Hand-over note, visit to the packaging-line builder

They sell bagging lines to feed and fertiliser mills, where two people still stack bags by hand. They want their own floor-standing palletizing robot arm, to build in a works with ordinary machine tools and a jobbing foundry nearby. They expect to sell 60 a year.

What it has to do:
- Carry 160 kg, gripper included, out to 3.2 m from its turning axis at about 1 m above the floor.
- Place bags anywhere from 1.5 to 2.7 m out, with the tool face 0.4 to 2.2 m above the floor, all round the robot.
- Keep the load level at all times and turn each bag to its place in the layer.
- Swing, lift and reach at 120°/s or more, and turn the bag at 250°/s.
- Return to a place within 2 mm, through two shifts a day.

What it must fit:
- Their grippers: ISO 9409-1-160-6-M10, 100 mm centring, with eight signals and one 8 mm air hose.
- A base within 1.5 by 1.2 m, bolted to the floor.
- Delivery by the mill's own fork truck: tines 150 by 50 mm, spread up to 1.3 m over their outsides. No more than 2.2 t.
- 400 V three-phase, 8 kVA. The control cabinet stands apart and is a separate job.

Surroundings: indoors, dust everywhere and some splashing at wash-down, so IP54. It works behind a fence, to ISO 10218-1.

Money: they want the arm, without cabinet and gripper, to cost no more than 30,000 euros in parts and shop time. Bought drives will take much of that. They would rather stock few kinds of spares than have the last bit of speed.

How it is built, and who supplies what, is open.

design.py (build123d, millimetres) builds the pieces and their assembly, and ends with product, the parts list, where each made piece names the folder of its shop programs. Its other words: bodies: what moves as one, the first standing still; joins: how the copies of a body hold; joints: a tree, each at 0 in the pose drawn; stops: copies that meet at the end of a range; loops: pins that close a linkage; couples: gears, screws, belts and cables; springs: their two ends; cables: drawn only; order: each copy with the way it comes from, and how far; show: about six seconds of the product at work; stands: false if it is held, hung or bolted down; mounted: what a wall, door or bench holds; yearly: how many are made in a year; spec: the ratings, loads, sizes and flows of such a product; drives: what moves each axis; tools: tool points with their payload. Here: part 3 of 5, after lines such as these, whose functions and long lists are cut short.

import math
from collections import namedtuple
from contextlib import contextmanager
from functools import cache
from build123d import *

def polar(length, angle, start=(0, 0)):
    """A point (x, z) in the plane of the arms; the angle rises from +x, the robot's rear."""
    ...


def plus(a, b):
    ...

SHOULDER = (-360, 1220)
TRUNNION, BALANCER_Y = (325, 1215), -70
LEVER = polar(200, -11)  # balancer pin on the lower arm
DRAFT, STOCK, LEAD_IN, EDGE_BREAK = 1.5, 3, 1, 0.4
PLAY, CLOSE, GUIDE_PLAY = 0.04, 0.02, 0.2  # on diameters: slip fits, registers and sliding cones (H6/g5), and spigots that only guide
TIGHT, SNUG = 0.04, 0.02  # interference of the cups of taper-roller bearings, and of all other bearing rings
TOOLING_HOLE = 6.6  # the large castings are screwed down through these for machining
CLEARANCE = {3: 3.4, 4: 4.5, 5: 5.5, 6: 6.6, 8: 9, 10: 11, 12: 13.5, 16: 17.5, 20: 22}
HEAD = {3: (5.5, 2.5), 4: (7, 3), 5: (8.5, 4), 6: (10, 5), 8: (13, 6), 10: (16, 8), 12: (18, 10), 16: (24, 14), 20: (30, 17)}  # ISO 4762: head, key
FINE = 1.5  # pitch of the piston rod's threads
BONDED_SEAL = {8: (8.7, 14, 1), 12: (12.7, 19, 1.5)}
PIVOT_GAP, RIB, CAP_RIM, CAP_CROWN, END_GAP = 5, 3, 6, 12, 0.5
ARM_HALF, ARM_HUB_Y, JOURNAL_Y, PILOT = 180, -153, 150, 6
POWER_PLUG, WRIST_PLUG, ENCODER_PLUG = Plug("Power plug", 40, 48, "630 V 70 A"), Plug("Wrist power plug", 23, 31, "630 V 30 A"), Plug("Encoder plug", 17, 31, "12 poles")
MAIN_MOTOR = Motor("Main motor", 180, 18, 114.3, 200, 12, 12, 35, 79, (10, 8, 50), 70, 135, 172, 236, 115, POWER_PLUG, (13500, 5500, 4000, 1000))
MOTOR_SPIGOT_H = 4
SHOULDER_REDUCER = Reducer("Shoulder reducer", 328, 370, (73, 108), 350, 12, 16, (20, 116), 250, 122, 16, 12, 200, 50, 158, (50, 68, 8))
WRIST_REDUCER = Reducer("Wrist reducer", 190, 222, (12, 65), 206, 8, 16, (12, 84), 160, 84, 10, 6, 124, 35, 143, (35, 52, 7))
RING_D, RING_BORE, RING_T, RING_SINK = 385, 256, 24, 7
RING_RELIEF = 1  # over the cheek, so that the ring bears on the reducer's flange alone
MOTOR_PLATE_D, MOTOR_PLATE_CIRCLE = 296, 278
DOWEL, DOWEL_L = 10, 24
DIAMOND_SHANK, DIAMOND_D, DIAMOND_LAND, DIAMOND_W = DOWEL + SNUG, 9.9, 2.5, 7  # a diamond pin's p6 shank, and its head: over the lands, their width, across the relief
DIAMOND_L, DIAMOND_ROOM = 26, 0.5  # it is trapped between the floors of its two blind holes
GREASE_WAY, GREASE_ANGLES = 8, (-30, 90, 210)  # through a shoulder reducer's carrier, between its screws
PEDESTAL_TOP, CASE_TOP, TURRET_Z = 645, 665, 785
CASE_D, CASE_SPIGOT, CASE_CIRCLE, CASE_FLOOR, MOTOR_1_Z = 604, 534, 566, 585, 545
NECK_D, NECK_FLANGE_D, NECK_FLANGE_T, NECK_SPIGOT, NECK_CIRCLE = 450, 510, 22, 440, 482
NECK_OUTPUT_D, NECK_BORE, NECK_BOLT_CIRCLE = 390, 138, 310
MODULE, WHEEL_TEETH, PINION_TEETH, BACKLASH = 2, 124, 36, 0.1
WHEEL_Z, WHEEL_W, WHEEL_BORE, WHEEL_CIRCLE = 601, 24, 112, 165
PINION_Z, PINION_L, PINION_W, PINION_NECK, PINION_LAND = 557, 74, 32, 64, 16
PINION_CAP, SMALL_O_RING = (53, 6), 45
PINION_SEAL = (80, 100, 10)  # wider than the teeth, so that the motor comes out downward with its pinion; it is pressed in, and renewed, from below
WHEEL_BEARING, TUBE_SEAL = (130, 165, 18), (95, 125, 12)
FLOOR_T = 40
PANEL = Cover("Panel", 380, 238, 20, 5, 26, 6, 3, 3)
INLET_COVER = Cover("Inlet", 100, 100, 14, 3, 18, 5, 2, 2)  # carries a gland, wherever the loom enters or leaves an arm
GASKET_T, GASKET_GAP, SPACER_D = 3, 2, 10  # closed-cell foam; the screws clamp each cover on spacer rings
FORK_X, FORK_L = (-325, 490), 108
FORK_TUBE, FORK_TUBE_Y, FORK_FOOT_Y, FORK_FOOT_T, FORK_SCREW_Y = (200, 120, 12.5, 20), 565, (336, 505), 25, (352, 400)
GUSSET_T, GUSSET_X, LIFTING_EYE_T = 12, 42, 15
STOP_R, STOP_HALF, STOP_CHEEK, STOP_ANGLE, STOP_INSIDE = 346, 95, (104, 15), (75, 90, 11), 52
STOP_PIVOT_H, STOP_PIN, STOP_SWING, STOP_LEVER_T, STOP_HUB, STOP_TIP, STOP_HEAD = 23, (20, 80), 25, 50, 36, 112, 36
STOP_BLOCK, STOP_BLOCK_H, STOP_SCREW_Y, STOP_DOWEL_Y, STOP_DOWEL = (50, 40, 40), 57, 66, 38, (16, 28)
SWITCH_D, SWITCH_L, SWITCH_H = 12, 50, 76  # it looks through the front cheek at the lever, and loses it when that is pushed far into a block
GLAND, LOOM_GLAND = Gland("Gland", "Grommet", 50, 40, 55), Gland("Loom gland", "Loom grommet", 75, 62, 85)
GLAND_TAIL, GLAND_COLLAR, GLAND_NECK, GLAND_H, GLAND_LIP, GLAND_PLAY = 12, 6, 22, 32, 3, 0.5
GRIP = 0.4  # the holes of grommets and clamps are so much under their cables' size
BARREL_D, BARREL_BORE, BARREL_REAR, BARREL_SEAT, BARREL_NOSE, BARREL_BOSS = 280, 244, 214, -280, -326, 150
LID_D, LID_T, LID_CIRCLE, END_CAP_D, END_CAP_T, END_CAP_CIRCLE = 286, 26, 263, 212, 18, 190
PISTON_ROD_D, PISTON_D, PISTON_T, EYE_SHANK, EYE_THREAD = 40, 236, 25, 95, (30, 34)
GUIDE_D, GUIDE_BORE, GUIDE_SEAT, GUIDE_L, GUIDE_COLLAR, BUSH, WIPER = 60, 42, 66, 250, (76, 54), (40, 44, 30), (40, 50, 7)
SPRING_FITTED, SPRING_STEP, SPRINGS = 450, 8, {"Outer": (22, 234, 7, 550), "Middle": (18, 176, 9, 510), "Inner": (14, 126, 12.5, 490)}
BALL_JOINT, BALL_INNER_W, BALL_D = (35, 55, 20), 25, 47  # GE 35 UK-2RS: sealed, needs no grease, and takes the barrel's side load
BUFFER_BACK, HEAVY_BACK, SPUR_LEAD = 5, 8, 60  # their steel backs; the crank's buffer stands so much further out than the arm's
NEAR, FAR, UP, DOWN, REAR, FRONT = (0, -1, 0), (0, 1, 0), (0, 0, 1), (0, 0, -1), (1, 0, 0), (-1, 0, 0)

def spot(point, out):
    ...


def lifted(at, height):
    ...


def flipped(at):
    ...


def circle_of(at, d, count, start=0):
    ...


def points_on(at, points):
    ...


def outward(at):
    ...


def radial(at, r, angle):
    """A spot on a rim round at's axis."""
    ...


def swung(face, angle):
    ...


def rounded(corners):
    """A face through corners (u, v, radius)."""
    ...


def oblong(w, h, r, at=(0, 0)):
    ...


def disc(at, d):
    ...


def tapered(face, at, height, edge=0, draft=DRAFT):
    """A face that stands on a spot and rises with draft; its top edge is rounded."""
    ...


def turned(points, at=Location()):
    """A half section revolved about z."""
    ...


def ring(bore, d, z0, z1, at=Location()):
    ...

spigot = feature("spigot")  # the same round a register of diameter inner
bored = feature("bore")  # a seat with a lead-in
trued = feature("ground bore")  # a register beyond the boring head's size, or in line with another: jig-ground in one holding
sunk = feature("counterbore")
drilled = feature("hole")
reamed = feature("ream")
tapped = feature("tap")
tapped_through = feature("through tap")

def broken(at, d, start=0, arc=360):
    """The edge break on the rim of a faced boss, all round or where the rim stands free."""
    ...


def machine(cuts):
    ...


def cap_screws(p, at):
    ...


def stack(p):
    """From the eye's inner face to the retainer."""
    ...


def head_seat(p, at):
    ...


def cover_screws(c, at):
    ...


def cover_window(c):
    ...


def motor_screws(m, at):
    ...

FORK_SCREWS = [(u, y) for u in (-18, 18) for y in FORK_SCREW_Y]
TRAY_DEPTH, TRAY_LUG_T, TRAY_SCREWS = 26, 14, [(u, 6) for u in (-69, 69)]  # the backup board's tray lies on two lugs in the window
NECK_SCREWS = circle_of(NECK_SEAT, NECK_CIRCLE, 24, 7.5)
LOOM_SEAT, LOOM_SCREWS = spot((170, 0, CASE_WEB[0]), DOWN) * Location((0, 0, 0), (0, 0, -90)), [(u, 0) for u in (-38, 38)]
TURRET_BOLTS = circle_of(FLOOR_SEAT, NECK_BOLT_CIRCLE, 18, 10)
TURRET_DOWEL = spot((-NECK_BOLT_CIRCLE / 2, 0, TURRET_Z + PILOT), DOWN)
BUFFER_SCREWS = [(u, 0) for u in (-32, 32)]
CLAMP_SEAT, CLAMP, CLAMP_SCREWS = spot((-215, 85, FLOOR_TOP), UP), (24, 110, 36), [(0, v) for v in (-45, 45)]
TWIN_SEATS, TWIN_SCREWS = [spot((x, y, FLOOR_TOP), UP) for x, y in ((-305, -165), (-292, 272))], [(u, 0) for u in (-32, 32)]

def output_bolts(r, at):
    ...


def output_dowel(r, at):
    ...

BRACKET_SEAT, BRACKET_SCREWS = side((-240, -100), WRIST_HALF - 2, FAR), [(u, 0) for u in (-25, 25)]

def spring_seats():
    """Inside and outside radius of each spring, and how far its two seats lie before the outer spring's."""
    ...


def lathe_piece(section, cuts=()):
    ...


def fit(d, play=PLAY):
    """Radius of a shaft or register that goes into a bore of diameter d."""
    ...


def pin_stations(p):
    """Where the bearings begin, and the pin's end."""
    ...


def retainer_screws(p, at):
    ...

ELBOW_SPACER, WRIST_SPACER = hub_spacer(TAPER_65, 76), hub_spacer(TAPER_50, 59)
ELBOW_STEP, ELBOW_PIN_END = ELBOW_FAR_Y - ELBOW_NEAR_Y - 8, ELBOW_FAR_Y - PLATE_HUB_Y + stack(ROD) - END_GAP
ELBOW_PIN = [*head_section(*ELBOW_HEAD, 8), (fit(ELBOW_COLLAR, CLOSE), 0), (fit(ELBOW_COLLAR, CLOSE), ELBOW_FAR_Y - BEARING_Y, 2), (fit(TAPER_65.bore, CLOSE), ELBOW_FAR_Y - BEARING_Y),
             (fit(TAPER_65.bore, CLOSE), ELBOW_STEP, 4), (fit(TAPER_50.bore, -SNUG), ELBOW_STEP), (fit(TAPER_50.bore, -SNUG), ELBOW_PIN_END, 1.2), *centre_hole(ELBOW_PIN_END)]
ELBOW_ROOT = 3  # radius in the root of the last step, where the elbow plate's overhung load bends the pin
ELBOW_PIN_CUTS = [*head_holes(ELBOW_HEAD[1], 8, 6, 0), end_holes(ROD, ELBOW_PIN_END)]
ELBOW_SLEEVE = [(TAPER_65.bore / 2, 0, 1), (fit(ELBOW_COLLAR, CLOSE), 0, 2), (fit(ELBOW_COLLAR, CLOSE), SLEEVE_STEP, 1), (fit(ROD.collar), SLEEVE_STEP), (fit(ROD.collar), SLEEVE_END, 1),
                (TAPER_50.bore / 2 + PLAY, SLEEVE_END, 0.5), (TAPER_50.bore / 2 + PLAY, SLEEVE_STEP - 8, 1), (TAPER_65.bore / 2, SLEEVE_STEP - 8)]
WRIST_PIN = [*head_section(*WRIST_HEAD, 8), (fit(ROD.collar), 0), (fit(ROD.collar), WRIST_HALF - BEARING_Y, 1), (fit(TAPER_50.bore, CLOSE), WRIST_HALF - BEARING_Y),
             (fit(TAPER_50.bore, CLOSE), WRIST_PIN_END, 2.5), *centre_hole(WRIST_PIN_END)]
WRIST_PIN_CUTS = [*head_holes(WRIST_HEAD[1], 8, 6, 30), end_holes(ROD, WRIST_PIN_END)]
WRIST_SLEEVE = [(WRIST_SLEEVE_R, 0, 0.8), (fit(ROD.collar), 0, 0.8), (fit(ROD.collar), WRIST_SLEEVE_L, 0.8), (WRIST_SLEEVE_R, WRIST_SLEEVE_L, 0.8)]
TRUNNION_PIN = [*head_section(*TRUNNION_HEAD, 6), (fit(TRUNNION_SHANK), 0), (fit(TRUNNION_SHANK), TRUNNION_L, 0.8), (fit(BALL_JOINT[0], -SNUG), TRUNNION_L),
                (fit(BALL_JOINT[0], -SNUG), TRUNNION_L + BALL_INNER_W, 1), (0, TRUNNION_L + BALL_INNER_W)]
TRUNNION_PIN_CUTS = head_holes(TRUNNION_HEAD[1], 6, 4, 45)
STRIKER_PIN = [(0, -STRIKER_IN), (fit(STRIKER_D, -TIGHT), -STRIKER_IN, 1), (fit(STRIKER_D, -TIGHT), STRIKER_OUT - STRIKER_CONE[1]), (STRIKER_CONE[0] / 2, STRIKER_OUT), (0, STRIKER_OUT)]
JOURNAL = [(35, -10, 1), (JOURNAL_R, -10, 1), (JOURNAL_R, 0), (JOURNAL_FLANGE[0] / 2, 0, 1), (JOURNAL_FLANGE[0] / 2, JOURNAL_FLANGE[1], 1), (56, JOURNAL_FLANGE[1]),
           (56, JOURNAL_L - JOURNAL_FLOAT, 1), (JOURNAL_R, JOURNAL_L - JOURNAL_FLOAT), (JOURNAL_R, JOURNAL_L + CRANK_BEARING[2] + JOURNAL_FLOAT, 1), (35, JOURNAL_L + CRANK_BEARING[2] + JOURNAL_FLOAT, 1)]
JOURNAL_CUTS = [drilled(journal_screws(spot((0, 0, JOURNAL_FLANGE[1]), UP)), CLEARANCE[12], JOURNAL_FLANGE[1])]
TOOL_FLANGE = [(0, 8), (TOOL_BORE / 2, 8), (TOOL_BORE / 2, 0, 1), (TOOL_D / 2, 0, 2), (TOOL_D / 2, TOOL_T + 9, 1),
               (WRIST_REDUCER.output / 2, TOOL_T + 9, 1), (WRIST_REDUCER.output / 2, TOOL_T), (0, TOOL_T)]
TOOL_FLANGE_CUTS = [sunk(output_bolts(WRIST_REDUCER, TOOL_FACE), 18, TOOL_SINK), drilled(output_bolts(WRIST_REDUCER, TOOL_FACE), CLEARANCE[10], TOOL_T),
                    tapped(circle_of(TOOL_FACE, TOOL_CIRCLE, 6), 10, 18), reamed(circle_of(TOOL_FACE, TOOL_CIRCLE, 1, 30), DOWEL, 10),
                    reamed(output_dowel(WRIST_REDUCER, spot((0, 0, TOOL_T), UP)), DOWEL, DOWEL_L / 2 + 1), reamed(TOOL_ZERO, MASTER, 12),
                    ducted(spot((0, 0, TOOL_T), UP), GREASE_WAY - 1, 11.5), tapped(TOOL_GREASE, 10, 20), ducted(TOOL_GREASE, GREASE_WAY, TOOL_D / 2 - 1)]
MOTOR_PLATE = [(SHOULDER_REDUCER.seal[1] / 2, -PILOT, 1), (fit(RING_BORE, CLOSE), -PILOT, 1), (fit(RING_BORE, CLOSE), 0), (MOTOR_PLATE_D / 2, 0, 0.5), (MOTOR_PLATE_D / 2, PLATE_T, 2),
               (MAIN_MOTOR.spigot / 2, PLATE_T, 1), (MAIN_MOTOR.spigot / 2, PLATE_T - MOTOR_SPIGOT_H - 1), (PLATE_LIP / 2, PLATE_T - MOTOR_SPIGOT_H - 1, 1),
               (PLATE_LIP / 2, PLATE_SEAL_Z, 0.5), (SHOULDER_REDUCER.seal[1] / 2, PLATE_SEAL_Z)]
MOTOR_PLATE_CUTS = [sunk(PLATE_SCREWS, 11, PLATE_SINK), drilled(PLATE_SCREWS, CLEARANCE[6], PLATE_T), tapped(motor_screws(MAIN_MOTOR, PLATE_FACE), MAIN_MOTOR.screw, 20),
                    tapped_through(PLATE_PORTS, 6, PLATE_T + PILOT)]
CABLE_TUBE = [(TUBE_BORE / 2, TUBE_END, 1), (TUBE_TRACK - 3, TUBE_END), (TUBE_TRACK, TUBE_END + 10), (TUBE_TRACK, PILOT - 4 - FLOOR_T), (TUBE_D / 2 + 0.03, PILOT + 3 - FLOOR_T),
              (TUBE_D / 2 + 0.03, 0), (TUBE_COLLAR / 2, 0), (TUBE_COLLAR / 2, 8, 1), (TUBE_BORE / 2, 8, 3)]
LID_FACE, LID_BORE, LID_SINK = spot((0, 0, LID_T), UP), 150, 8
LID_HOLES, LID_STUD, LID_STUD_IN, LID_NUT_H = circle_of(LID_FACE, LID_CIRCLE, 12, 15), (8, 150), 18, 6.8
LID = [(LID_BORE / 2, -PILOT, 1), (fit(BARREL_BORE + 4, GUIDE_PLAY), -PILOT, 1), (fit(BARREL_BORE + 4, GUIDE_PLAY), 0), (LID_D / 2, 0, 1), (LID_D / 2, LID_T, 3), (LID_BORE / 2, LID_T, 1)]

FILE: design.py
LID_CUTS = [sunk([at for k, at in enumerate(LID_HOLES) if k % 4], 14, LID_SINK), drilled(LID_HOLES, CLEARANCE[8], LID_T), tapped(circle_of(LID_FACE, END_CAP_CIRCLE, 4), 6, 14)]
END_CAP_SCREWS, END_CAP_SINK = circle_of(spot((0, 0, END_CAP_T), UP), END_CAP_CIRCLE, 4), 7
BARREL_VENT = spot((45, 0, END_CAP_T), UP)  # the barrel breathes through a membrane
END_CAP = [(0, END_CAP_T), (END_CAP_D / 2, END_CAP_T, 2), (END_CAP_D / 2, 0, 0.5), (fit(LID_BORE), 0), (fit(LID_BORE), -5, 1), (66, -5, 0.5), (66, 10), (0, 10)]
END_CAP_CUTS = [sunk(END_CAP_SCREWS, 11, END_CAP_SINK), drilled(END_CAP_SCREWS, CLEARANCE[6], END_CAP_T), tapped_through(BARREL_VENT, 12, END_CAP_T - 10, pitch=FINE)]
PISTON_HUB = len(SPRINGS) * SPRING_STEP
PISTON = [(PISTON_ROD_D / 2 + 0.05, -PISTON_HUB, 1), *[p for inside, _, z in spring_seats()[::-1] for p in ((inside - 1, -z - SPRING_STEP, 2), (inside - 1, -z))],
          (PISTON_D / 2, 0, 1), (PISTON_D / 2, PISTON_T, 1), (PISTON_ROD_D / 2 + 0.05, PISTON_T, 1)]
BUSH_Z = (WIPER[2] - GUIDE_COLLAR[1], GUIDE_L - BUSH[2])
GUIDE = [(WIPER[1] / 2, -GUIDE_COLLAR[1], 0.5), (GUIDE_COLLAR[0] / 2, -GUIDE_COLLAR[1], 2), (GUIDE_COLLAR[0] / 2, 0, 0.5), (fit(GUIDE_D, -TIGHT), 0), (fit(GUIDE_D, -TIGHT), GUIDE_SEAT - 4),
         (GUIDE_D / 2 - 1, GUIDE_SEAT), (GUIDE_D / 2 - 1, GUIDE_L, 1), (BUSH[1] / 2, GUIDE_L, 0.5), (BUSH[1] / 2, BUSH_Z[1]), (GUIDE_BORE / 2, BUSH_Z[1]),
         (GUIDE_BORE / 2, BUSH_Z[0] + BUSH[2]), (BUSH[1] / 2, BUSH_Z[0] + BUSH[2]), (BUSH[1] / 2, BUSH_Z[0], 0.5), (WIPER[1] / 2, BUSH_Z[0])]
GUIDE_PORT = radial(Location((0, 0, -9)), GUIDE_COLLAR[0] / 2, 180)
GUIDE_CUTS = [tapped_through(GUIDE_PORT, 6, (GUIDE_COLLAR[0] - GUIDE_BORE) / 2 + 1)]
LEVER_AT = plus(SHOULDER, LEVER)
BALANCER_SPAN = math.dist(LEVER_AT, TRUNNION)
BALANCER_TILT = math.degrees(math.atan2(TRUNNION[1] - LEVER_AT[1], TRUNNION[0] - LEVER_AT[0]))
PISTON_Z, PISTON_NUT = BARREL_SEAT + SPRING_FITTED, ("KMK8", 40, 58, 11, 50)
PISTON_ROD_L, PISTON_THREAD, ROD_TAIL, ROD_FLATS = 614, 32, (36, 18), (30, 16)  # the spanner flats (across, long) lie behind the nut, where no bush runs
PISTON_ROD = [(0, -EYE_THREAD[1]), (EYE_THREAD[0] / 2, -EYE_THREAD[1], 1.2), (EYE_THREAD[0] / 2, -4), (EYE_THREAD[0] / 2 - 1.2, -4), (EYE_THREAD[0] / 2 - 1.2, 0),
              (PISTON_ROD_D / 2, 0, 1), (PISTON_ROD_D / 2, PISTON_ROD_L, 1.2), (ROD_TAIL[0] / 2, PISTON_ROD_L), (ROD_TAIL[0] / 2, PISTON_ROD_L + ROD_TAIL[1], 1), (0, PISTON_ROD_L + ROD_TAIL[1])]


def make_elbow_pin():
    with BuildPart() as part:
        add(lathe_piece(ELBOW_PIN, ELBOW_PIN_CUTS))
        step = part.edges().filter_by(GeomType.CIRCLE).filter_by_position(Axis.Z, ELBOW_STEP - EDGE_BREAK, ELBOW_STEP + EDGE_BREAK)
        fillet(step.sort_by(SortBy.RADIUS)[0], ELBOW_ROOT)
    return part.part


def make_elbow_sleeve():
    return lathe_piece(ELBOW_SLEEVE)


def make_elbow_spacer():
    return lathe_piece(ELBOW_SPACER)


def make_wrist_spacer():
    return lathe_piece(WRIST_SPACER)


def make_striker():
    return lathe_piece(STRIKER_PIN)


def make_wrist_pin():
    return lathe_piece(WRIST_PIN, WRIST_PIN_CUTS)


def make_wrist_sleeve():
    return lathe_piece(WRIST_SLEEVE)


def make_trunnion_pin():
    return lathe_piece(TRUNNION_PIN, TRUNNION_PIN_CUTS)


def make_crank_journal():
    return lathe_piece(JOURNAL, JOURNAL_CUTS)


def make_tool_flange():
    return lathe_piece(TOOL_FLANGE, TOOL_FLANGE_CUTS)


def make_motor_plate():
    return lathe_piece(MOTOR_PLATE, MOTOR_PLATE_CUTS)


def make_cable_tube():
    return lathe_piece(CABLE_TUBE)


def make_barrel_lid():
    return lathe_piece(LID, LID_CUTS)


def make_end_cap():
    return lathe_piece(END_CAP, END_CAP_CUTS)


def make_piston():
    return lathe_piece(PISTON)


def make_guide_tube():
    return lathe_piece(GUIDE, GUIDE_CUTS)


def make_piston_rod():
    across, length = ROD_FLATS
    with BuildPart() as part:
        add(turned(PISTON_ROD))
        with Locations(*[(way * (across / 2 + 5), 0, PISTON_ROD_L + ROD_TAIL[1]) for way in (-1, 1)]):
            Box(10, PISTON_ROD_D, 2 * length, mode=Mode.SUBTRACT)
    return part.part


def make_spring(which):
    """The room that the coils take."""
    wire, d, *_ = SPRINGS[which]
    return ring(d - 2 * wire, d, 0, SPRING_FITTED)


# ---- Gears of axis 1
def gear_face(teeth):
    """Involute teeth of 20 degrees, with a tooth on +x."""
    pitch, pressure = MODULE * teeth / 2, math.radians(20)
    base, root, tip = pitch * math.cos(pressure), pitch - 1.25 * MODULE, pitch + MODULE
    involute = lambda r: math.tan(a := math.acos(min(base / r, 1))) - a
    half = lambda r: math.degrees((math.pi * MODULE / 2 - BACKLASH) / (2 * pitch) + involute(pitch) - involute(r))
    radii, edges = (root, pitch - 0.2 * MODULE, tip), []
    for k in range(teeth):
        at = 360 * k / teeth
        rising, falling = ([polar(r, at + way * half(r)) for r in radii[::-way]] for way in (-1, 1))
        edges += [Edge.make_three_point_arc(*rising), Edge.make_line(rising[-1], falling[0]), Edge.make_three_point_arc(*falling),
                  Edge.make_line(falling[-1], polar(root, at + 360 / teeth - half(root)))]
    return Face(Wire(edges))


SLEEVE_FLANGE, WHEEL_HUB = 184, CASE_FLOOR - WHEEL_Z
WHEEL_R, PINION_R = MODULE * (WHEEL_TEETH / 2 + 1), MODULE * (PINION_TEETH / 2 + 1)

WHEEL = [(WHEEL_BORE / 2, WHEEL_HUB - WHEEL_BEARING[2], 1), (fit(WHEEL_BEARING[0], -SNUG), WHEEL_HUB - WHEEL_BEARING[2], 1), (fit(WHEEL_BEARING[0], -SNUG), WHEEL_HUB), (70, WHEEL_HUB), (70, 0),
         (WHEEL_R, 0), (WHEEL_R, WHEEL_W), (SLEEVE_FLANGE / 2, WHEEL_W, 0.5), (SLEEVE_FLANGE / 2, WHEEL_W - 4), (WHEEL_BORE / 2, WHEEL_W - 4, 1)]
WHEEL_SCREWS = circle_of(spot((0, 0, 0), DOWN), WHEEL_CIRCLE, 6)
WHEEL_CUTS = [drilled(WHEEL_SCREWS, CLEARANCE[8], WHEEL_W - 4)]
PINION_BORE_L = PINION_L - PINION_CAP[1]
PINION = [(MAIN_MOTOR.shaft / 2, 0, 0.5), (PINION_SEAL[0] / 2, 0, 1), (PINION_SEAL[0] / 2, PINION_LAND, 1.5), (PINION_NECK / 2, PINION_LAND), (PINION_NECK / 2, PINION_L - PINION_W),
          (PINION_R, PINION_L - PINION_W), (PINION_R, PINION_L), (PINION_CAP[0] / 2, PINION_L, 0.5), (PINION_CAP[0] / 2, PINION_BORE_L), (MAIN_MOTOR.shaft / 2, PINION_BORE_L, 0.5)]
O_RING, O_RING_GAP = 3, 2.4  # cord, and the gap that squeezes it by a fifth
# The cap is piloted in the pinion, and its O-ring lies outside the keyway.
CAP = [(CLEARANCE[12] / 2, 0), (SMALL_O_RING / 2, 0), (SMALL_O_RING / 2, O_RING_GAP), (fit(PINION_CAP[0], GUIDE_PLAY), O_RING_GAP, 0.3), (fit(PINION_CAP[0], GUIDE_PLAY), PINION_CAP[1], 0.5),
       (CLEARANCE[12] / 2, PINION_CAP[1])]


def keyway_top(m):
    return m.shaft / 2 + m.key[1] / 2 - 0.5  # DIN 6885


def teeth_gaps(teeth, z0, z1, turn=0):
    with BuildPart() as gaps:
        extrude(disc((0, 0), MODULE * (teeth + 4)) - gear_face(teeth).rotate(Axis.Z, turn), z1 - z0 + 2, dir=UP)
    return gaps.solid().moved(Location((0, 0, z0 - 1)))


def make_centre_gear():
    with BuildPart() as part:
        add(turned([(r + 0.5 * (r == WHEEL_R), *rest) for r, *rest in WHEEL]))
        machine(WHEEL_CUTS)
        add(teeth_gaps(WHEEL_TEETH, 0, WHEEL_W), mode=Mode.SUBTRACT)
    return part.part


def make_pinion():
    with BuildPart() as part:
        add(turned([(r + 0.5 * (r == PINION_R), *rest) for r, *rest in PINION]))
        add(teeth_gaps(PINION_TEETH, PINION_L - PINION_W, PINION_L), mode=Mode.SUBTRACT)
        Box(keyway_top(MAIN_MOTOR), MAIN_MOTOR.key[0], PINION_L, align=(Align.MIN, Align.CENTER, Align.MIN), mode=Mode.SUBTRACT)
    return part.part


def make_pinion_cap():
    return lathe_piece(CAP)


# ---- Plates, covers and gaskets, each flat on z = 0
def plate(face, t, cuts=(), edge=0):
    with BuildPart() as part:
        extrude(face, t, dir=UP)
        if edge:
            chamfer([e for flat in part.faces().filter_by(Plane.XY) for e in flat.outer_wire().edges()], edge)
        if cuts:
            machine(cuts)
    return part.part


def pierced(face, spots, d):
    return face.cut(*[disc(tuple(at.position)[:2], d) for at in spots]).face()


def cover_face(c):
    return pierced(oblong(c.w, c.h, c.r), cover_screws(c, Location()), CLEARANCE[c.screw])


def gasket_face(c):
    return (pierced(oblong(c.w, c.h, c.r), cover_screws(c, Location()), SPACER_D - 0.4) - cover_window(c)).face()


def make_cover(c, edge=0):
    return plate(cover_face(c), c.t, edge=edge)


def make_gasket(c):
    return plate(gasket_face(c), GASKET_T)


def inlet_face():
    return pierced(cover_face(INLET_COVER), [Location()], GLAND.thread + GLAND_PLAY)


def make_inlet_cover():
    return plate(inlet_face(), INLET_COVER.t)


def retainer_cuts(p):
    return [drilled(retainer_screws(p, Location((0, 0, p.retainer.t))), CLEARANCE[p.screw], p.retainer.t)]


def make_retainer(p):
    return plate(disc((0, 0), p.retainer.d), p.retainer.t, retainer_cuts(p))


POWER_SOCKET_AT, POWER_SOCKET, POWER_SOCKET_SCREWS = (-52, -4), (72, 92), [(u * 47, v * 55) for u in (-1, 1) for v in (-1, 1)]
ROUND_SOCKETS, ROUND_SOCKET_D = [(48, 70), (104, 70), (96, 22)], 20
PANEL_CUTS = [tapped_through(points_on(Location((*POWER_SOCKET_AT, PANEL.t)), POWER_SOCKET_SCREWS), 5, PANEL.t)]
# The backup board stays in the pedestal when the battery cover comes off: its cells face the window, and its plugs are on its back.
BOARD, BOARD_HOLES, STANDOFF = (126, 42, 1.6), [(u, v) for u in (-59, 59) for v in (-8, 16)], (4.2, 8)
HEADER_V, HEADER_H = 4, 7
TRUNK_HEADER, *ENCODER_HEADERS = [(u, HEADER_V) for u in (-46, -34, 33, 41, 49)]
HOLDER_AT, HOLDER_PEGS = (0, 0), (3.45, 24)  # the holes for the cell holder's two pegs: diameter, distance


def panel_face():
    return pierced((cover_face(PANEL) - oblong(*POWER_SOCKET, 4, POWER_SOCKET_AT)).face(), points_on(Location(), ROUND_SOCKETS), ROUND_SOCKET_D + 0.5)


def make_connector_panel():
    return plate(panel_face(), PANEL.t, PANEL_CUTS, EDGE_BREAK)


def make_backup_board():
    face = pierced(oblong(*BOARD[:2], 3), points_on(Location(), BOARD_HOLES), 3.2)
    return plate(pierced(face, circle_of(Location(HOLDER_AT), HOLDER_PEGS[1], 2, 90), HOLDER_PEGS[0]), BOARD[2])


OUTPUT_O_RINGS, NECK_O_RING = (165, 231), 276  # on the output faces: inside and outside the screws
RING_FACE = spot((0, 0, RING_T), UP)
RING_SCREWS = circle_of(RING_FACE, SHOULDER_REDUCER.circle, SHOULDER_REDUCER.screws)
RING_CUTS = [drilled(RING_SCREWS, CLEARANCE[12], RING_T), trued(spot((0, 0, 0), DOWN), SHOULDER_REDUCER.body, 8.5),
             bored(RING_FACE, RING_BORE + 8, O_RING_GAP), trued(lifted(RING_FACE, -O_RING_GAP), RING_BORE, RING_T - 10),
             sunk(RING_SCREWS, 20, RING_SINK), tapped(circle_of(RING_FACE, MOTOR_PLATE_CIRCLE, 8, 22.5), 6, 9.5),
             spigot(spot((0, 0, RING_RELIEF), DOWN), RING_D + 28, RING_RELIEF + 0.5, SHOULDER_REDUCER.flange_d - 1),
             broken(spot((0, 0, RING_RELIEF), DOWN), RING_D), broken(RING_FACE, RING_D)]


def reducer_ring_face():
    return (disc((0, 0), RING_D) - disc((0, 0), RING_BORE - 4)).face()


def make_reducer_ring():
    return plate(reducer_ring_face(), RING_T, RING_CUTS)


FORK_FOOT_CUTS = [drilled(points_on(Location((0, 0, FORK_FOOT_T)), FORK_SCREWS), CLEARANCE[16], FORK_FOOT_T)]


def fork_foot_face():
    return oblong(FORK_L, FORK_FOOT_Y[1] - FORK_FOOT_Y[0], 12, (0, sum(FORK_FOOT_Y) / 2))


def make_fork_foot():
    return plate(fork_foot_face(), FORK_FOOT_T, FORK_FOOT_CUTS)


def gusset_face():
    """It reaches past the foot's screws."""
    return rounded([(0, 22, 0), (-22, 0, 0), (-122, 0, 0), (-122, 22, 8), (-72, 42, 14), (-20, 56, 30), (0, 72, 0)])


def make_fork_gusset():
    return plate(gusset_face(), GUSSET_T)


def lifting_eye_face():
    return rounded([(-42, 0, 0), (-25, 0, 0), (-25, 40, 24), (25, 40, 24), (25, 0, 0), (42, 0, 0), (42, 57, 41), (-42, 57, 41)])


def make_lifting_eye():
    return plate(lifting_eye_face(), LIFTING_EYE_T)


def make_fork_tube():
    w, h, wall, r = FORK_TUBE
    with BuildPart() as part:
        with BuildSketch(Plane.YZ):
            RectangleRounded(w, h, r)
            RectangleRounded(w - 2 * wall, h - 2 * wall, r - wall, mode=Mode.SUBTRACT)
        extrude(amount=FORK_L / 2, both=True)
    return part.part


# Angle brackets. The foot runs from -up to down in y; the leg with its holes stands at its end.
Bracket = namedtuple("Bracket", "w up down leg screws holes hole")
BRACKET_T = 3
TOOL_BRACKET = Bracket(76, 12, 22, 62, BRACKET_SCREWS, [(u, 40) for u in (-18, 18)], ROUND_SOCKET_D + 0.5)  # holds the gripper's sockets
LOOM_BRACKET = Bracket(110, 15, 25, 223, LOOM_SCREWS, [(0, 168)], LOOM_GLAND.thread + GLAND_PLAY)  # holds the cables under axis 1, so that their twist stops short of the plugs
TRAY = Bracket(150, 22, 20, 100, [(u, -v) for u, v in TRAY_SCREWS], [], 0)  # the backup board stands on its foot; on its leg a clamp takes the pull off the plugs
TRAY_CLAMP_SEAT, TRAY_CLAMP_SCREWS, CLINCH = spot((0, TRAY.down - BRACKET_T, 84), NEAR), [(u, 0) for u in (-48, 48)], (6.4, 8.7)
TRAY_CUTS = [drilled([spot((u, -v, BRACKET_T), UP) for u, v in BOARD_HOLES], STANDOFF[0], BRACKET_T),
             drilled(flipped(lifted(points_on(TRAY_CLAMP_SEAT, TRAY_CLAMP_SCREWS), -BRACKET_T)), CLINCH[0], BRACKET_T)]


def bracket_holes(b):
    return [spot((u, b.down, z), FAR) for u, z in b.holes]


def make_bracket(b, windows=(), cuts=()):
    t = BRACKET_T
    with BuildPart() as part:
        with BuildSketch(Plane.YZ):
            add(rounded([(-b.up, 0, 0), (b.down, 0, 2 * t), (b.down, b.leg, 0), (b.down - t, b.leg, 0), (b.down - t, t, t), (-b.up, t, 0)]))
        extrude(amount=b.w / 2, both=True)
        machine([drilled(points_on(Location((0, 0, t)), b.screws), CLEARANCE[6], t), *[drilled(at, b.hole, t) for at in bracket_holes(b)], *cuts])
        for window in windows:
            extrude(window, t, dir=UP, mode=Mode.SUBTRACT)
    return part.part


def tray_windows():
    return [oblong(25, 19, 3, (way * 41, -HEADER_V)) for way in (-1, 1)]


def make_board_tray():
    return make_bracket(TRAY, tray_windows(), TRAY_CUTS)


def stop_lever_face():
    """About its pivot. At the end of the swing, a flank lies flat on its block; the head widens above the bracket's edge."""
    flank = [swung((STOP_HALF - STOP_ANGLE[2] - STOP_BLOCK[2], h - STOP_PIVOT_H, 0), STOP_SWING)[:2] for h in (STOP_BLOCK_H - STOP_BLOCK[1] / 2, STOP_ANGLE[1])]
    slope = math.atan2(*flank[0][::-1]) + math.asin(STOP_HUB / 2 / math.hypot(*flank[0]))
    half = [(*flank[0], 3), (*flank[1], 12), (STOP_HEAD / 2, STOP_TIP, 2)]
    return rounded([(0, -STOP_HUB / 2 / math.cos(slope), STOP_HUB / 2), *half, *[(-u, v, r) for u, v, r in half[::-1]]])


STOP_LEVER_CUTS = [drilled(Location((0, 0, STOP_LEVER_T)), STOP_PIN[0] + 0.3, STOP_LEVER_T)]


def make_stop_lever():
    return plate(stop_lever_face(), STOP_LEVER_T, STOP_LEVER_CUTS)


# Two lengths of angle, welded between two cheeks. The angle's heel lies on x.
BLOCK_SCREWS = [(0, v) for v in (-11, 11)]
STOP_CUTS = [drilled(spot((0, STOP_HALF - STOP_SCREW_Y, STOP_ANGLE[2]), UP), CLEARANCE[16], STOP_ANGLE[2]), reamed(spot((0, STOP_HALF - STOP_DOWEL_Y, 0), DOWN), STOP_DOWEL[0], STOP_ANGLE[2] + 1),
             drilled(points_on(spot((0, 0, STOP_BLOCK_H), NEAR), BLOCK_SCREWS), CLEARANCE[6], STOP_ANGLE[2])]
STOP_CHEEK_CUTS = [reamed(Location((0, STOP_PIVOT_H, STOP_CHEEK[1])), STOP_PIN[0], STOP_CHEEK[1] + 1)]
SWITCH_CHEEK_CUTS = [*STOP_CHEEK_CUTS, tapped_through(Location((0, SWITCH_H, STOP_CHEEK[1])), SWITCH_D, STOP_CHEEK[1], pitch=1)]


def make_stop_bracket():
    w, h, wall = STOP_ANGLE
    with BuildPart() as part:
        with BuildSketch(Plane.YZ):
            Polygon((0, 0), (w, 0), (w, wall), (wall, wall), (wall, h), (0, h), align=None)
        extrude(amount=STOP_INSIDE / 2, both=True)
        machine(STOP_CUTS)
    return part.part


def stop_cheek_face():
    return rounded([(-STOP_HALF, 0, 0), (STOP_HALF, 0, 0), (STOP_HALF, STOP_CHEEK[0], 14), (-STOP_HALF, STOP_CHEEK[0], 14)])


def make_stop_cheek():
    return plate(stop_cheek_face(), STOP_CHEEK[1], STOP_CHEEK_CUTS)


def make_switch_cheek():
    return plate(stop_cheek_face(), STOP_CHEEK[1], SWITCH_CHEEK_CUTS)


# ---- Bought pieces
def socket(across, z0, z1):
    return Solid.extrude(rounded([(*polar(across / math.sqrt(3), 60 * k), 0) for k in range(6)]), (0, 0, z1 - z0)).moved(Location((0, 0, z0)))


@cache
def screw(m, length):
    d, key = HEAD[m]
    return turned([(0, -length), (m / 2, -length, 0.6), (m / 2, 0), (d / 2, 0), (d / 2, m, 0.09 * m), (0, m)]) - socket(key, 0.45 * m, m)


@cache
def set_screw(m, length):
    return turned([(0, -length), (m / 2, -length, 0.6), (m / 2, 0), (0, 0)]) - socket(m / 2, -m / 2, 0)


@cache
def dowel(d, length):
    return turned([(0, 0), (d / 2, 0, d / 10), (d / 2, length, d / 10), (0, length)])


@cache
def diamond_pin():
    """A round shank, and a head that is relieved along x: it bears on two lands, and takes up 0.2 each way in the distance of its hole."""
    shank, r, land = DIAMOND_L / 2, DIAMOND_D / 2, DIAMOND_LAND / 2
    with BuildPart() as part:
        add(turned([(0, 0), (DIAMOND_SHANK / 2, 0, 0.5), (DIAMOND_SHANK / 2, shank), (r, shank), (r, DIAMOND_L, 0.5), (0, DIAMOND_L)]))
        with BuildSketch(Plane.XY.offset(shank)):
            Circle(DOWEL)
            Polygon(*[(way * x, way * y) for way in (1, -1) for x, y in ((DIAMOND_W / 2, 0), (land, math.sqrt(r * r - land * land)), (0, DOWEL), (-land, math.sqrt(r * r - land * land)))], align=None, mode=Mode.SUBTRACT)
        extrude(amount=shank, mode=Mode.SUBTRACT)
    return part.part


@cache
def taper_ring(b, inner):
    """One ring of a taper-roller bearing, the inner with its rollers; their large end is at z = width."""
    if inner:
        return turned([(b.bore / 2, 0, 0.6), (b.small / 2, 0), (b.big / 2, b.width), (b.bore / 2, b.width, 0.6)])
    return turned([(b.small / 2 + 0.1, 0), (b.outer / 2, 0, 0.6), (b.outer / 2, b.width, 0.6), (b.big / 2 + 0.1, b.width)])


@cache
def radial_ring(size, inner):
    bore, d, w = size
    split = (bore + d) / 4 - 0.1 * inner
    race = [(split, 0), (split, 0.3 * w), (split + 1.5, 0.4 * w), (split + 1.5, 0.6 * w), (split, 0.7 * w), (split, w)]
    return turned([*race, *[((bore if inner else d) / 2, z, 0.6) for z in (w, 0)]])


@cache
def ball_joint_ring(inner):
    (bore, d, w), proud = BALL_JOINT, (BALL_INNER_W - BALL_JOINT[2]) / 2
    with BuildPart() as part:
        add(ring(bore, d, -proud, w + proud) if inner else turned([(bore / 2, 0), (d / 2, 0, 1), (d / 2, w, 1), (bore / 2, w)]))
        with Locations((0, 0, w / 2)):
            Sphere(BALL_D / 2 - CLOSE * inner, mode=Mode.INTERSECT if inner else Mode.SUBTRACT)
    return part.part


def shim_size(b):
    return b.bore, b.small - 1, RIB


def flat_ring(size, play=0):
    return ring(size[0] + play, size[1], 0, size[2])


@cache
def shaft_seal(size):
    """DIN 3760: the lip presses on the shaft, and the rubber jacket has its press allowance."""
    r, outer, w = size[0] / 2 - 0.3, size[1] / 2 + 0.1, size[2]
    return turned([(r + 1.2, 0), (outer, 0), (outer, w), (outer - 1.8, w), (outer - 1.8, 2), (r + 3, 2), (r + 2.6, w - 1), (r + 0.8, w - 1), (r, w - 2.5)])


@cache
def locknut(size):
    _, m, d, h, face = size
    with BuildPart() as nut:
        add(turned([(m / 2, 0), (face / 2, 0), (d / 2, 2.5), (d / 2, h), (m / 2, h)]))
        with PolarLocations(d / 2, 4):
            Box(5, 6, 3 * h, mode=Mode.SUBTRACT)
    return nut.part


def o_ring_groove(d, z):
    return ring(d - 2 * O_RING_GAP, d + 1, z - 2, z + 2)


def face_groove(bore, face):
    return ring(bore - 1, bore + 7, -O_RING_GAP, 1, face)


@cache
def o_ring(bore):
    return Solid.make_torus((bore + O_RING) / 2, O_RING / 2)


@cache
def grease_nipple():
    return turned([(0, -6), (3, -6), (3, 0), (4, 0), (4, 4), (2, 5), (2, 7), (3.2, 9), (2, 11.5), (0, 11.5)])


@cache
def buffer(size, back, m):
    spots = points_on(Location((0, 0, size[2])), BUFFER_SCREWS)
    return plate(oblong(*size[:2], 5), size[2], [sunk(spots, HEAD[m][0] + 2, size[2] - back), drilled(spots, CLEARANCE[m], size[2])])


BLOCK_THREADS = points_on(spot((0, 0, 0), DOWN), BLOCK_SCREWS)


@cache
def stop_block():
    return plate(oblong(*STOP_BLOCK[:2], 3), STOP_BLOCK[2], [drilled(BLOCK_THREADS, 6, 10)])


@cache
def overrun_switch():
    return turned([(0, 0), (SWITCH_D / 2, 0, 0.5), (SWITCH_D / 2, SWITCH_L - 8), (5, SWITCH_L - 8), (5, SWITCH_L, 1), (0, SWITCH_L)])


@cache
def small_gland():
    return turned([(3.5, -8), (6, -8), (6, 5.5), (8.4, 5.5), (8.4, 17), (6, 22), (3.5, 22)]) + hex_nut(15, 7, 0, 3.5)


WRIST_CABLES = (10, 7, 7, 8)  # power and brake, encoder, tool signals, air
GROMMET_HOLES, CLAMP_HOLES, CLAMP_HEIGHT = [(-9, -9), (-9, 9), (9, -9), (9, 9)], (-24, -8, 8, 24), 24


LOOM = dict(zip(range(0, 360, 45), (7, 8, 7, 14, 10, 14, 7, 7)))  # the cables through axis 1: angle of the lane, diameter
LANE_R = 22
GROMMET_Z, GROMMET_RIM = GLAND_COLLAR + 2, 2.5  # the grommet's seat in the gland, and the width of that shoulder


def hex_nut(flats, bore, z0, z1):
    return socket(flats, z0, z1) - ring(0, bore, z0, z1)


@cache
def gland(g):
    r, seat = g.bore / 2, g.bore / 2 + GROMMET_RIM
    with BuildPart() as part:
        add(turned([(r, -GLAND_TAIL, 1.5), (g.thread / 2, -GLAND_TAIL, 1), (g.thread / 2, GLAND_NECK, 0.8), (seat, GLAND_NECK, 0.5), (seat, GROMMET_Z), (r, GROMMET_Z)]))
        add(hex_nut(g.flats, g.thread - 2, 0, GLAND_COLLAR))
    return part.part


@cache
def gland_cap(g):
    r, seat, lip, skirt = g.bore / 2, g.bore / 2 + GROMMET_RIM, GLAND_H - GLAND_LIP, GLAND_COLLAR + 4
    with BuildPart() as part:
        add(hex_nut(g.flats, g.thread, skirt, GLAND_NECK + 2))
        add(turned([(seat, GLAND_NECK + 2), (g.flats / 2 - 0.5, GLAND_NECK + 2), (g.flats / 2 - 0.5, GLAND_H, 3), (r, GLAND_H, 1), (r, lip), (seat, lip)]))
    return part.part


def grommet(g, holes):
    """It is shut in between the gland's shoulder and the cap's lip, which presses it."""
    r, top = g.bore / 2 + GROMMET_RIM + 0.2, GLAND_H - GLAND_LIP + 0.5
    return lathe_piece([(0, GROMMET_Z), (r, GROMMET_Z, 0.5), (r, top), (0, top)], [drilled(spot((*at, top), UP), d - GRIP, top) for at, d in holes])


TRAY_LANES, TRAY_CLAMP_H, TRAY_LANE_H = dict(zip((-36, -18, 0, 18, 36), (10, 7, 7, 7, 7))), 25, 15  # the signal trunk, and the four encoders' cables


@cache
def tray_clamp():
    holes = [drilled(spot((u, CLAMP[0] / 2, TRAY_LANE_H), FAR), d - GRIP, CLAMP[0]) for u, d in TRAY_LANES.items()]
    return plate(oblong(CLAMP[1], CLAMP[0], 4), TRAY_CLAMP_H, [*holes, drilled(points_on(Location((0, 0, TRAY_CLAMP_H)), TRAY_CLAMP_SCREWS), CLEARANCE[5], TRAY_CLAMP_H)])


TWIN_HOLES, TWIN_HEIGHT = {-13: 14, 13: 7}, 60  # a shoulder motor's power and encoder cables


@cache
def twin_clamp():
    top = points_on(Location((0, 0, TWIN_HEIGHT + 12)), TWIN_SCREWS)
    holes = [drilled(spot((u, CLAMP[0] / 2, TWIN_HEIGHT), FAR), d - GRIP, CLAMP[0]) for u, d in TWIN_HOLES.items()]
    return plate(oblong(84, CLAMP[0], 4), TWIN_HEIGHT + 12, [*holes, sunk(top, 11, TWIN_HEIGHT + 12 - CLAMP[2]), drilled(top, CLEARANCE[6], TWIN_HEIGHT + 12)])


LOCK_WASHER_T, LUG_T, LUG_END = 0.7, 0.8, spot((20, 0, 3), REAR)


@cache
def earth_lug():
    with BuildPart() as part:
        extrude(disc((0, 0), 12) + oblong(14, 5, 0, (7, 0)) - disc((0, 0), 6.4), LUG_T, dir=UP)
        add(ring(0, 5.8, -10, 0, LUG_END))
    return part.part


@cache
def hole_plug():
    r = TOOLING_HOLE / 2 + 0.2
    return turned([(0, -10), (r, -10, 0.6), (r, -2), (0, -2)])


@cache
def cable_clamp():
    holes = [drilled(spot((CLAMP[0] / 2, v, CLAMP_HEIGHT), REAR), d - GRIP, CLAMP[0]) for v, d in zip(CLAMP_HOLES, WRIST_CABLES)]
    return plate(oblong(*CLAMP[:2], 4), CLAMP[2], [*holes, drilled(points_on(Location((0, 0, CLAMP[2])), CLAMP_SCREWS), CLEARANCE[6], CLAMP[2])])


def motor_outline(m):
    """The housing's section, relieved for the four flange screws."""
    return oblong(m.square - 4, m.square - 4, 6).cut(*[disc(polar(m.circle / 2 + 6, 45 + 90 * k), HEAD[m.screw][0] + 22) for k in range(4)]).face()


def motor_sockets(m):
    """Power and brake, then encoder."""
    return {m.plug: spot((m.square / 2 + 8, 0, -m.stator - m.plug.d / 2 - 6), REAR), ENCODER_PLUG: spot((m.cap / 2 + 8, 0, (-m.brake - m.length) / 2), REAR)}


def socket_boss(at, d):
    return turned([(0, -14), (d / 2 + 4, -14), (d / 2 + 4, 0), (d / 2, 0), (d / 2, 10), (0, 10)], at)


@cache
def motor_stator(m):
    with BuildPart() as part:
        extrude(oblong(m.square, m.square, m.square / 6), m.flange, dir=DOWN)
        extrude(motor_outline(m), m.stator, dir=DOWN)
        add(turned([(0, 0), (fit(m.spigot, CLOSE), 0), (fit(m.spigot, CLOSE), MOTOR_SPIGOT_H, 0.5), (0, MOTOR_SPIGOT_H)]))
        machine([drilled(motor_screws(m, Location()), CLEARANCE[m.screw], m.flange)])
        add([ring(0, m.shaft + 7.2, -m.stator, MOTOR_SPIGOT_H), ring(0, 0.55 * m.square + 1, 12 - m.stator, -m.flange - 8)], mode=Mode.SUBTRACT)
    return part.part


@cache
def motor_rotor(m):
    collar, core = m.shaft / 2 + 3.5, 0.275 * m.square
    with BuildPart() as part:
        add(turned([(0, -m.brake - 20), (6, -m.brake - 20), (6, -m.brake + 2), (collar, -m.brake + 2), (collar, 13 - m.stator), (core, 13 - m.stator), (core, -m.flange - 9),
                    (collar, -m.flange - 9), (collar, m.collar), (m.shaft / 2, m.collar), (m.shaft / 2, m.shaft_l, 1), (0, m.shaft_l)]))
        add(key(m), mode=Mode.SUBTRACT)
        add(ring(0, m.screw, m.shaft_l - 2.5 * m.screw, m.shaft_l), mode=Mode.SUBTRACT)
    return part.part


@cache
def key(m):
    w, h, length = m.key
    return Solid.extrude(oblong(w, length, w / 2 - 0.1), (0, 0, h)).moved(spot((keyway_top(m) - 0.2 - h, 0, m.shaft_l - 5 - length / 2), REAR))


@cache
def motor_brake(m):
    with BuildPart() as part:
        extrude((motor_outline(m) if m is MAIN_MOTOR else disc((0, 0), m.square - 16)).moved(Location((0, 0, -m.stator))), m.brake - m.stator, dir=DOWN)
        add([socket_boss(motor_sockets(m)[m.plug], m.plug.d), ring(0, m.plug.d + 8, -30, 0, motor_sockets(m)[m.plug])])
        add([ring(0, m.shaft + 7.2, 1 - m.brake, -m.stator), ring(0, 13, -m.brake, -m.stator)], mode=Mode.SUBTRACT)
    return part.part


@cache
def motor_encoder(m):
    with BuildPart() as part:
        add(tapered(oblong(m.cap + 2, m.cap + 2, 12 if m is MAIN_MOTOR else m.cap / 2 - 2), spot((0, 0, -m.brake), DOWN), m.length - m.brake, 5 if m is MAIN_MOTOR else 10))
        add(socket_boss(motor_sockets(m)[ENCODER_PLUG], ENCODER_PLUG.d))
        add(ring(0, 13, -m.brake - 21, -m.brake), mode=Mode.SUBTRACT)
    return part.part


@cache
def plug(p):
    r = p.d / 2
    return turned([(0, 10), (r, 10), (r, 0), (r + 3, 0, 0.5), (r + 3, 14, 0.5), (r, 14), (r - 1, p.length, 2), (0, p.length)])


def carrier_section(r, bore, gap=0):
    """The output carrier, held in the case by its main bearings."""
    d, waist, z0, z1 = r.output / 2 + gap, r.output / 2 + 0.25 * (r.body - r.output) + gap, r.ends[0] + 14 - gap, r.ends[1] - 14 + gap
    return [(bore / 2, -gap), (d, -gap, 0.8), (d, z0), (waist, z0), (waist, z1), (d, z1), (d, r.length + gap), (bore / 2, r.length + gap)]


CASE_SINK, BOLT_SEAT = 9, 105


@cache
def reducer_case(r):
    spots = circle_of(spot((0, 0, r.flange[0]), DOWN), r.circle, r.screws)
    with BuildPart() as part:
        add([ring(0, r.body - CLOSE, *r.ends), ring(0, r.flange_d, *r.flange)])
        add([turned(carrier_section(r, 0, 0.2)), o_ring_groove(r.body, r.flange[1] + 4.5)], mode=Mode.SUBTRACT)
        machine([drilled(spots, CLEARANCE[r.screw], r.flange[1] - r.flange[0]), *[sunk(spots, HEAD[r.screw][0] + 0.6, CASE_SINK)] * (r is WRIST_REDUCER)])
    return part.part


@cache
def reducer_output(r):
    face, back = spot((0, 0, 0), DOWN), spot((0, 0, r.length), UP)
    through = [drilled(output_bolts(r, back), CLEARANCE[r.bolt], r.length), sunk(output_bolts(r, back), HEAD[r.bolt][0] + 2, r.length - BOLT_SEAT),
               drilled([circle_of(face, r.bolt_circle, 1, -angle)[0] for angle in GREASE_ANGLES], GREASE_WAY, r.length)]
    blind = [drilled(output_bolts(r, face), r.bolt, 22), drilled(face, GREASE_WAY, r.length)]
    with BuildPart() as part:
        add(turned([(r_ - CLOSE / 2 * (r_ == r.output / 2), *rest) for r_, *rest in carrier_section(r, 0)]))
        add([face_groove(bore, face) for bore in output_o_rings(r)], mode=Mode.SUBTRACT)
        machine([drilled(back, r.hub + 1, r.length - 15), drilled(output_dowel(r, face), DOWEL, DIAMOND_L / 2 + DIAMOND_ROOM), *(through if r is SHOULDER_REDUCER else blind)])
    return part.part


def output_o_rings(r):
    return OUTPUT_O_RINGS if r is SHOULDER_REDUCER else (SMALL_O_RING,)


def input_tip(r, m):
    return r.motor_face - m.shaft_l - m.draw_bolt + 2 * m.screw + BONDED_SEAL[m.screw][2]


@cache
def reducer_input(r, m):
    """The input gear, sold with the reducer. A bolt in the shaft's end draws it against the motor's collar."""
    tip, top, bottom = input_tip(r, m), r.motor_face - m.collar, r.motor_face - m.shaft_l - 2
    with BuildPart() as part:
        add(turned([(CLEARANCE[m.screw] / 2, tip), (r.hub / 2, tip, 2), (r.hub / 2, top, 1), (m.shaft / 2, top, 0.5), (m.shaft / 2, bottom), (CLEARANCE[m.screw] / 2, bottom)]))
        with Locations((0, 0, top)):
            Box(keyway_top(m), m.key[0], m.shaft_l - m.collar, align=(Align.MIN, Align.CENTER, Align.MAX), mode=Mode.SUBTRACT)
    return part.part


def neck_carrier(gap=0):
    r, bore = fit(NECK_OUTPUT_D, CLOSE) + gap, 0 if gap else NECK_BORE / 2
    return turned([(bore, PEDESTAL_TOP + 5 - 30 * gap), (r, PEDESTAL_TOP + 5 - 30 * gap), (r, 685 - gap), (r + 12, 685 - gap), (r + 12, 750 + gap), (r, 750 + gap), (r, TURRET_Z + PILOT, 0.8), (bore, TURRET_Z + PILOT)])


@cache
def neck_case():
    top = CASE_TOP + NECK_FLANGE_T
    with BuildPart() as part:
        add(turned([(0, PEDESTAL_TOP), (fit(NECK_SPIGOT, CLOSE), PEDESTAL_TOP, 1), (fit(NECK_SPIGOT, CLOSE), CASE_TOP), (NECK_FLANGE_D / 2, CASE_TOP), (NECK_FLANGE_D / 2, top, 1),
                    (NECK_D / 2, top), (NECK_D / 2, TURRET_Z - 5, 2), (0, TURRET_Z - 5)]))
        add([neck_carrier(0.2), o_ring_groove(NECK_SPIGOT, CASE_TOP - 10)], mode=Mode.SUBTRACT)
        machine([drilled(lifted(NECK_SCREWS, NECK_FLANGE_T), CLEARANCE[12], NECK_FLANGE_T)])
    return part.part


NECK_THREADS = lifted(TURRET_BOLTS, PILOT - FLOOR_T)
SLEEVE_THREADS = [Location((0, 0, WHEEL_Z)) * lifted(at, 4 - WHEEL_W) for at in WHEEL_SCREWS]


@cache
def neck_output():
    with BuildPart() as part:
        add(neck_carrier())
        add(face_groove(NECK_O_RING, Location((0, 0, TURRET_Z + PILOT))), mode=Mode.SUBTRACT)
        machine([drilled(NECK_THREADS, 16, 32), drilled(flipped(TURRET_DOWEL), DOWEL, DIAMOND_L / 2 + DIAMOND_ROOM)])
    return part.part


@cache
def neck_input():
    z = WHEEL_Z + WHEEL_W - 4
    with BuildPart() as part:
        add(turned([(WHEEL_BORE / 2, z), (fit(SLEEVE_FLANGE, CLOSE), z, 0.5), (fit(SLEEVE_FLANGE, CLOSE), z + 20), (NECK_BORE / 2 - 0.2, z + 20), (NECK_BORE / 2 - 0.2, 715), (WHEEL_BORE / 2, 715)]))
        machine([drilled(SLEEVE_THREADS, 8, 18)])
    return part.part


@cache
def power_socket():
    """Heavy-duty rectangular socket under its protective hood."""
    w, h = POWER_SOCKET
    with BuildPart() as part:
        extrude(oblong(w + 36, h + 32, 7), 6, dir=UP)
        extrude(oblong(w + 8, h + 8, 10), 34, dir=UP)
        add(tapered(oblong(w + 4, h + 16, 12), Location((0, 0, 34)), 14, 2))
        add(tapered(oblong(w + 2, h + 4, 14), Location((0, 0, 48)), 52, 5, 6))
        extrude(oblong(w - 6, h - 6, 4), 22, dir=DOWN)
        machine([drilled(points_on(Location((0, 0, 6)), POWER_SOCKET_SCREWS), CLEARANCE[5], 6)])
    return part.part


@cache
def round_socket():
    r = ROUND_SOCKET_D / 2
    return turned([(0, -18), (r, -18), (r, 0), (r + 4, 0), (r + 4, 4), (r + 1.5, 4), (r + 1.5, 24, 1), (r - 2, 24), (r - 2, 12), (0, 12)])


@cache
def air_coupling():
    return round_socket() - ring(0, WRIST_CABLES[3], -18, 12)


@cache
def socket_nut():
    return hex_nut(24, ROUND_SOCKET_D, 0, 4)


# ---- Where each copy sits, which body carries it, and the order in which it is fitted
# Screws and the piston rod go in with medium threadlocker, the studs of the barrel's lid with strong; plug screws and nipples with sealant, which also goes on the faces of that lid and its end cap.
places, bodies, joins, order = {}, {"frame": []}, [], [[]]


def copies(piece, body, spots):
    names = []
    for at in spots if isinstance(spots, list) else [spots]:
        places.setdefault(piece, []).append(at)
        names.append(f"{piece}-{len(places[piece])}")
    bodies.setdefault(body, []).extend(names)
    return names


def step(names, way=None, travel=0, **how):
    order[-1].append({"put": names, **({"from": [round(v, 5) for v in way], "travel": travel} if way else {}), **how})
    return names


def put(piece, body, spots, way=None, travel=0, **how):
    return step(copies(piece, body, spots), way, travel, **how)


@contextmanager
def group(name, way, travel):
    """A sub-assembly that is built on the bench and then fitted as one."""
    order.append([])
    yield
    steps = order.pop()
    order[-1].append({"group": name, "steps": steps})
    step(["@" + name], way, travel)


def screws(m, length, body, spots):
    return put(f"Screw M{m}x{length}", body, spots, outward(spots[0]), length + 5)


def pressed(piece, body, at, into, way, travel):
    name = put(piece, body, at, way, travel)[0]
    joins.append([name, into, "press"])
    return name


def seal(size, body, at, into, way, travel):
    return pressed("Seal {}x{}x{}".format(*size), body, at, into, way, travel)


def bearing(name, at, housing_body, housing, shaft_body, way, travel):
    """Presses a bearing into its housing, and gives its inner ring."""
    outer, inner = copies(f"Bearing {name} outer", housing_body, at)[0], copies(f"Bearing {name} inner", shaft_body, at)[0]
    step([outer, inner], way, travel)
    joins.append([outer, housing, "press"])
    return inner


def seat_rings(rings, shaft):
    joins.extend([ring_, shaft, "press"] for ring_ in rings)


def outer_seat(p, at):
    return lifted(at, p.shoulder + p.bearing.width + RIB)


def fill_eye(p, at, body, eye, parent):
    """On the bench, where an anvil backs the eye: both cups, the inner cone and the seal. A tube through the open eye bears on that cone while it is pressed on its pin."""
    pressed(f"Bearing {p.bearing.name} outer", body, outer_seat(p, at), eye, outward(at), p.eye_w)
    cones = copies(f"Bearing {p.bearing.name} inner", parent, outer_seat(p, at))
    cones.append(bearing(p.bearing.name, flipped(lifted(at, p.shoulder + p.bearing.width)), body, eye, parent, -outward(at), p.eye_w))
    seal(p.seal, body, lifted(at, 2), eye, -outward(at), 15)
    return cones


def fit_pin(p, at, parent):
    seat = head_seat(p, at)
    pin = put(f"{p.name} pin", parent, flipped(seat), outward(seat), pin_stations(p)[1] + 5)[0]
    screws(p.screw, 2 * p.screw + 4, parent, lifted(cap_screws(p, seat), CAP_RIM))
    return pin


def fit_cap(p, face, body):
    put(f"{p.name} cap", body, face, outward(face), 30)
    screws(p.screw, 2 * p.screw + 4, body, lifted(cap_screws(p, face), CAP_RIM))


def fit_retainer(p, at, body, pin):
    """It is clocked like its pin."""
    piece, _, n = pin.rpartition("-")
    at = Location(at.position, places[piece][int(n) - 1].orientation)
    put(f"{p.name} retainer", body, at, outward(at), 30)
    screws(p.screw, p.retainer.screw_l, body, retainer_screws(p, lifted(at, p.retainer.t)))


def close_eye(p, at, body, parent, pin, cones):
    put(f"{p.name} shim ring", parent, lifted(outer_seat(p, at), -RIB), outward(at), p.eye_w)
    step(cones[:1], outward(at), p.eye_w)
    seat_rings(cones, pin)
    fit_retainer(p, lifted(at, stack(p)), parent, pin)
    fit_cap(p, lifted(at, p.eye_w), body)


def fit_dowel(body, face, into, piece="Diamond pin", length=DIAMOND_L):
    """Where a register or a round dowel already centres the joint, a diamond pin only clocks it; the face's x lies on the line between the two."""
    return pressed(piece, body, lifted(face, -length / 2), into, outward(face), length)


def fit_cover(c, seat, body, piece=None):
    gasket = put(f"{c.name} gasket", body, lifted(seat, (GASKET_GAP - GASKET_T) / 2), outward(seat), 10)[0]
    put("Spacer ring", body, cover_screws(c, seat), outward(seat), 10)
    if piece:
        with group(gasket.lower().replace("gasket", "cover"), outward(seat), 60):
            piece(body, lifted(seat, GASKET_GAP))
    else:
        put(f"{c.name} cover", body, lifted(seat, GASKET_GAP), outward(seat), 20)
    screws(c.screw, {5: 12, 6: 12 if c.t < 4 else 16}[c.screw], body, lifted(cover_screws(c, seat), GASKET_GAP + c.t))

def fit_buffer(body, at, piece="Buffer", back=BUFFER_BACK, size=(6, 12)):
    put(piece, body, at, outward(at), 20)
    screws(*size, body, lifted(points_on(at, BUFFER_SCREWS), back))


def fit_gland(g, body, at, wall):
    way = outward(at)
    name = put(g.name, body, at, way, 20)[0]
    put(f"{g.name} locknut", body, flipped(lifted(at, -wall)) * TURN(15), -way, 20)
    pressed(g.grommet, body, at, name, way, 30)
    put(f"{g.name} cap", body, at, way, 30)


def fit_o_ring(bore, body, face):
    put(f"O-ring {bore}x{O_RING}", body, lifted(face, -O_RING_GAP / 2), outward(face), 10)


def plug_holes(body, casting, spots):
    for at in spots:
        pressed("Hole plug", body, at, casting, outward(at), 15)


plug_ends = {}


def draw_bolt(m, length, body, at):
    put(f"Bonded seal M{m.screw}", body, at, outward(at), 10)
    screws(m.screw, length, body, [lifted(at, BONDED_SEAL[m.screw][2])])


def fit_motor(m, axis, face, body, length, r=None):
    """A motor on its seat, with the pinion or a reducer's input gear on its shaft; face points into the gearing. Gives stator, rotor and gear."""
    rotor, way = f"rotor {axis}", outward(face)
    with group(f"motor {axis}", -way, 2 * m.shaft_l + 20):
        parts = step([copies(f"{m.name} {part}", rotor if part == "rotor" else body, face)[0] for part in ("stator", "rotor", "brake", "encoder")])
        put(f"{m.name} key", rotor, face, Plane(face).x_dir, 12)
        if r:
            gear = put(f"{r.name} input", rotor, flipped(lifted(face, r.motor_face)), way, m.shaft_l)
            draw_bolt(m, m.draw_bolt, rotor, lifted(face, r.motor_face - input_tip(r, m)))
        else:
            gear = put("Pinion", rotor, lifted(face, m.collar), way, m.shaft_l)
            floor = lifted(face, m.collar + PINION_BORE_L)
            fit_o_ring(SMALL_O_RING, rotor, lifted(floor, O_RING_GAP))
            put("Pinion cap", rotor, floor, way, 10)
            draw_bolt(m, 35, rotor, lifted(floor, PINION_CAP[1]))
    screws(m.screw, length, body, motor_screws(m, flipped(lifted(face, -m.flange))))
    for p, at in motor_sockets(m).items():
        put(p.name, body, face * at, outward(face * at), 14)
        plug_ends[axis, p] = lifted(face * at, p.length)
    return parts[:2] + gear


def fit_reducer(r, axis, at, body, output):
    with group(f"reducer {axis}", outward(at) * (1 if r is SHOULDER_REDUCER else -1), r.motor_face):
        parts = step([copies(f"{r.name} case", body, at)[0], copies(f"{r.name} output", output, at)[0]])
        put(f"O-ring {r.body - 5}x{O_RING}", body, lifted(at, r.flange[1] + 4.5), in_place="opened")
        for bore in output_o_rings(r):
            fit_o_ring(bore, output, flipped(at))
    return parts


def fit_plug_screw(body, at):
    put("Plug screw M10", body, lifted(at, -4), outward(at), 20)
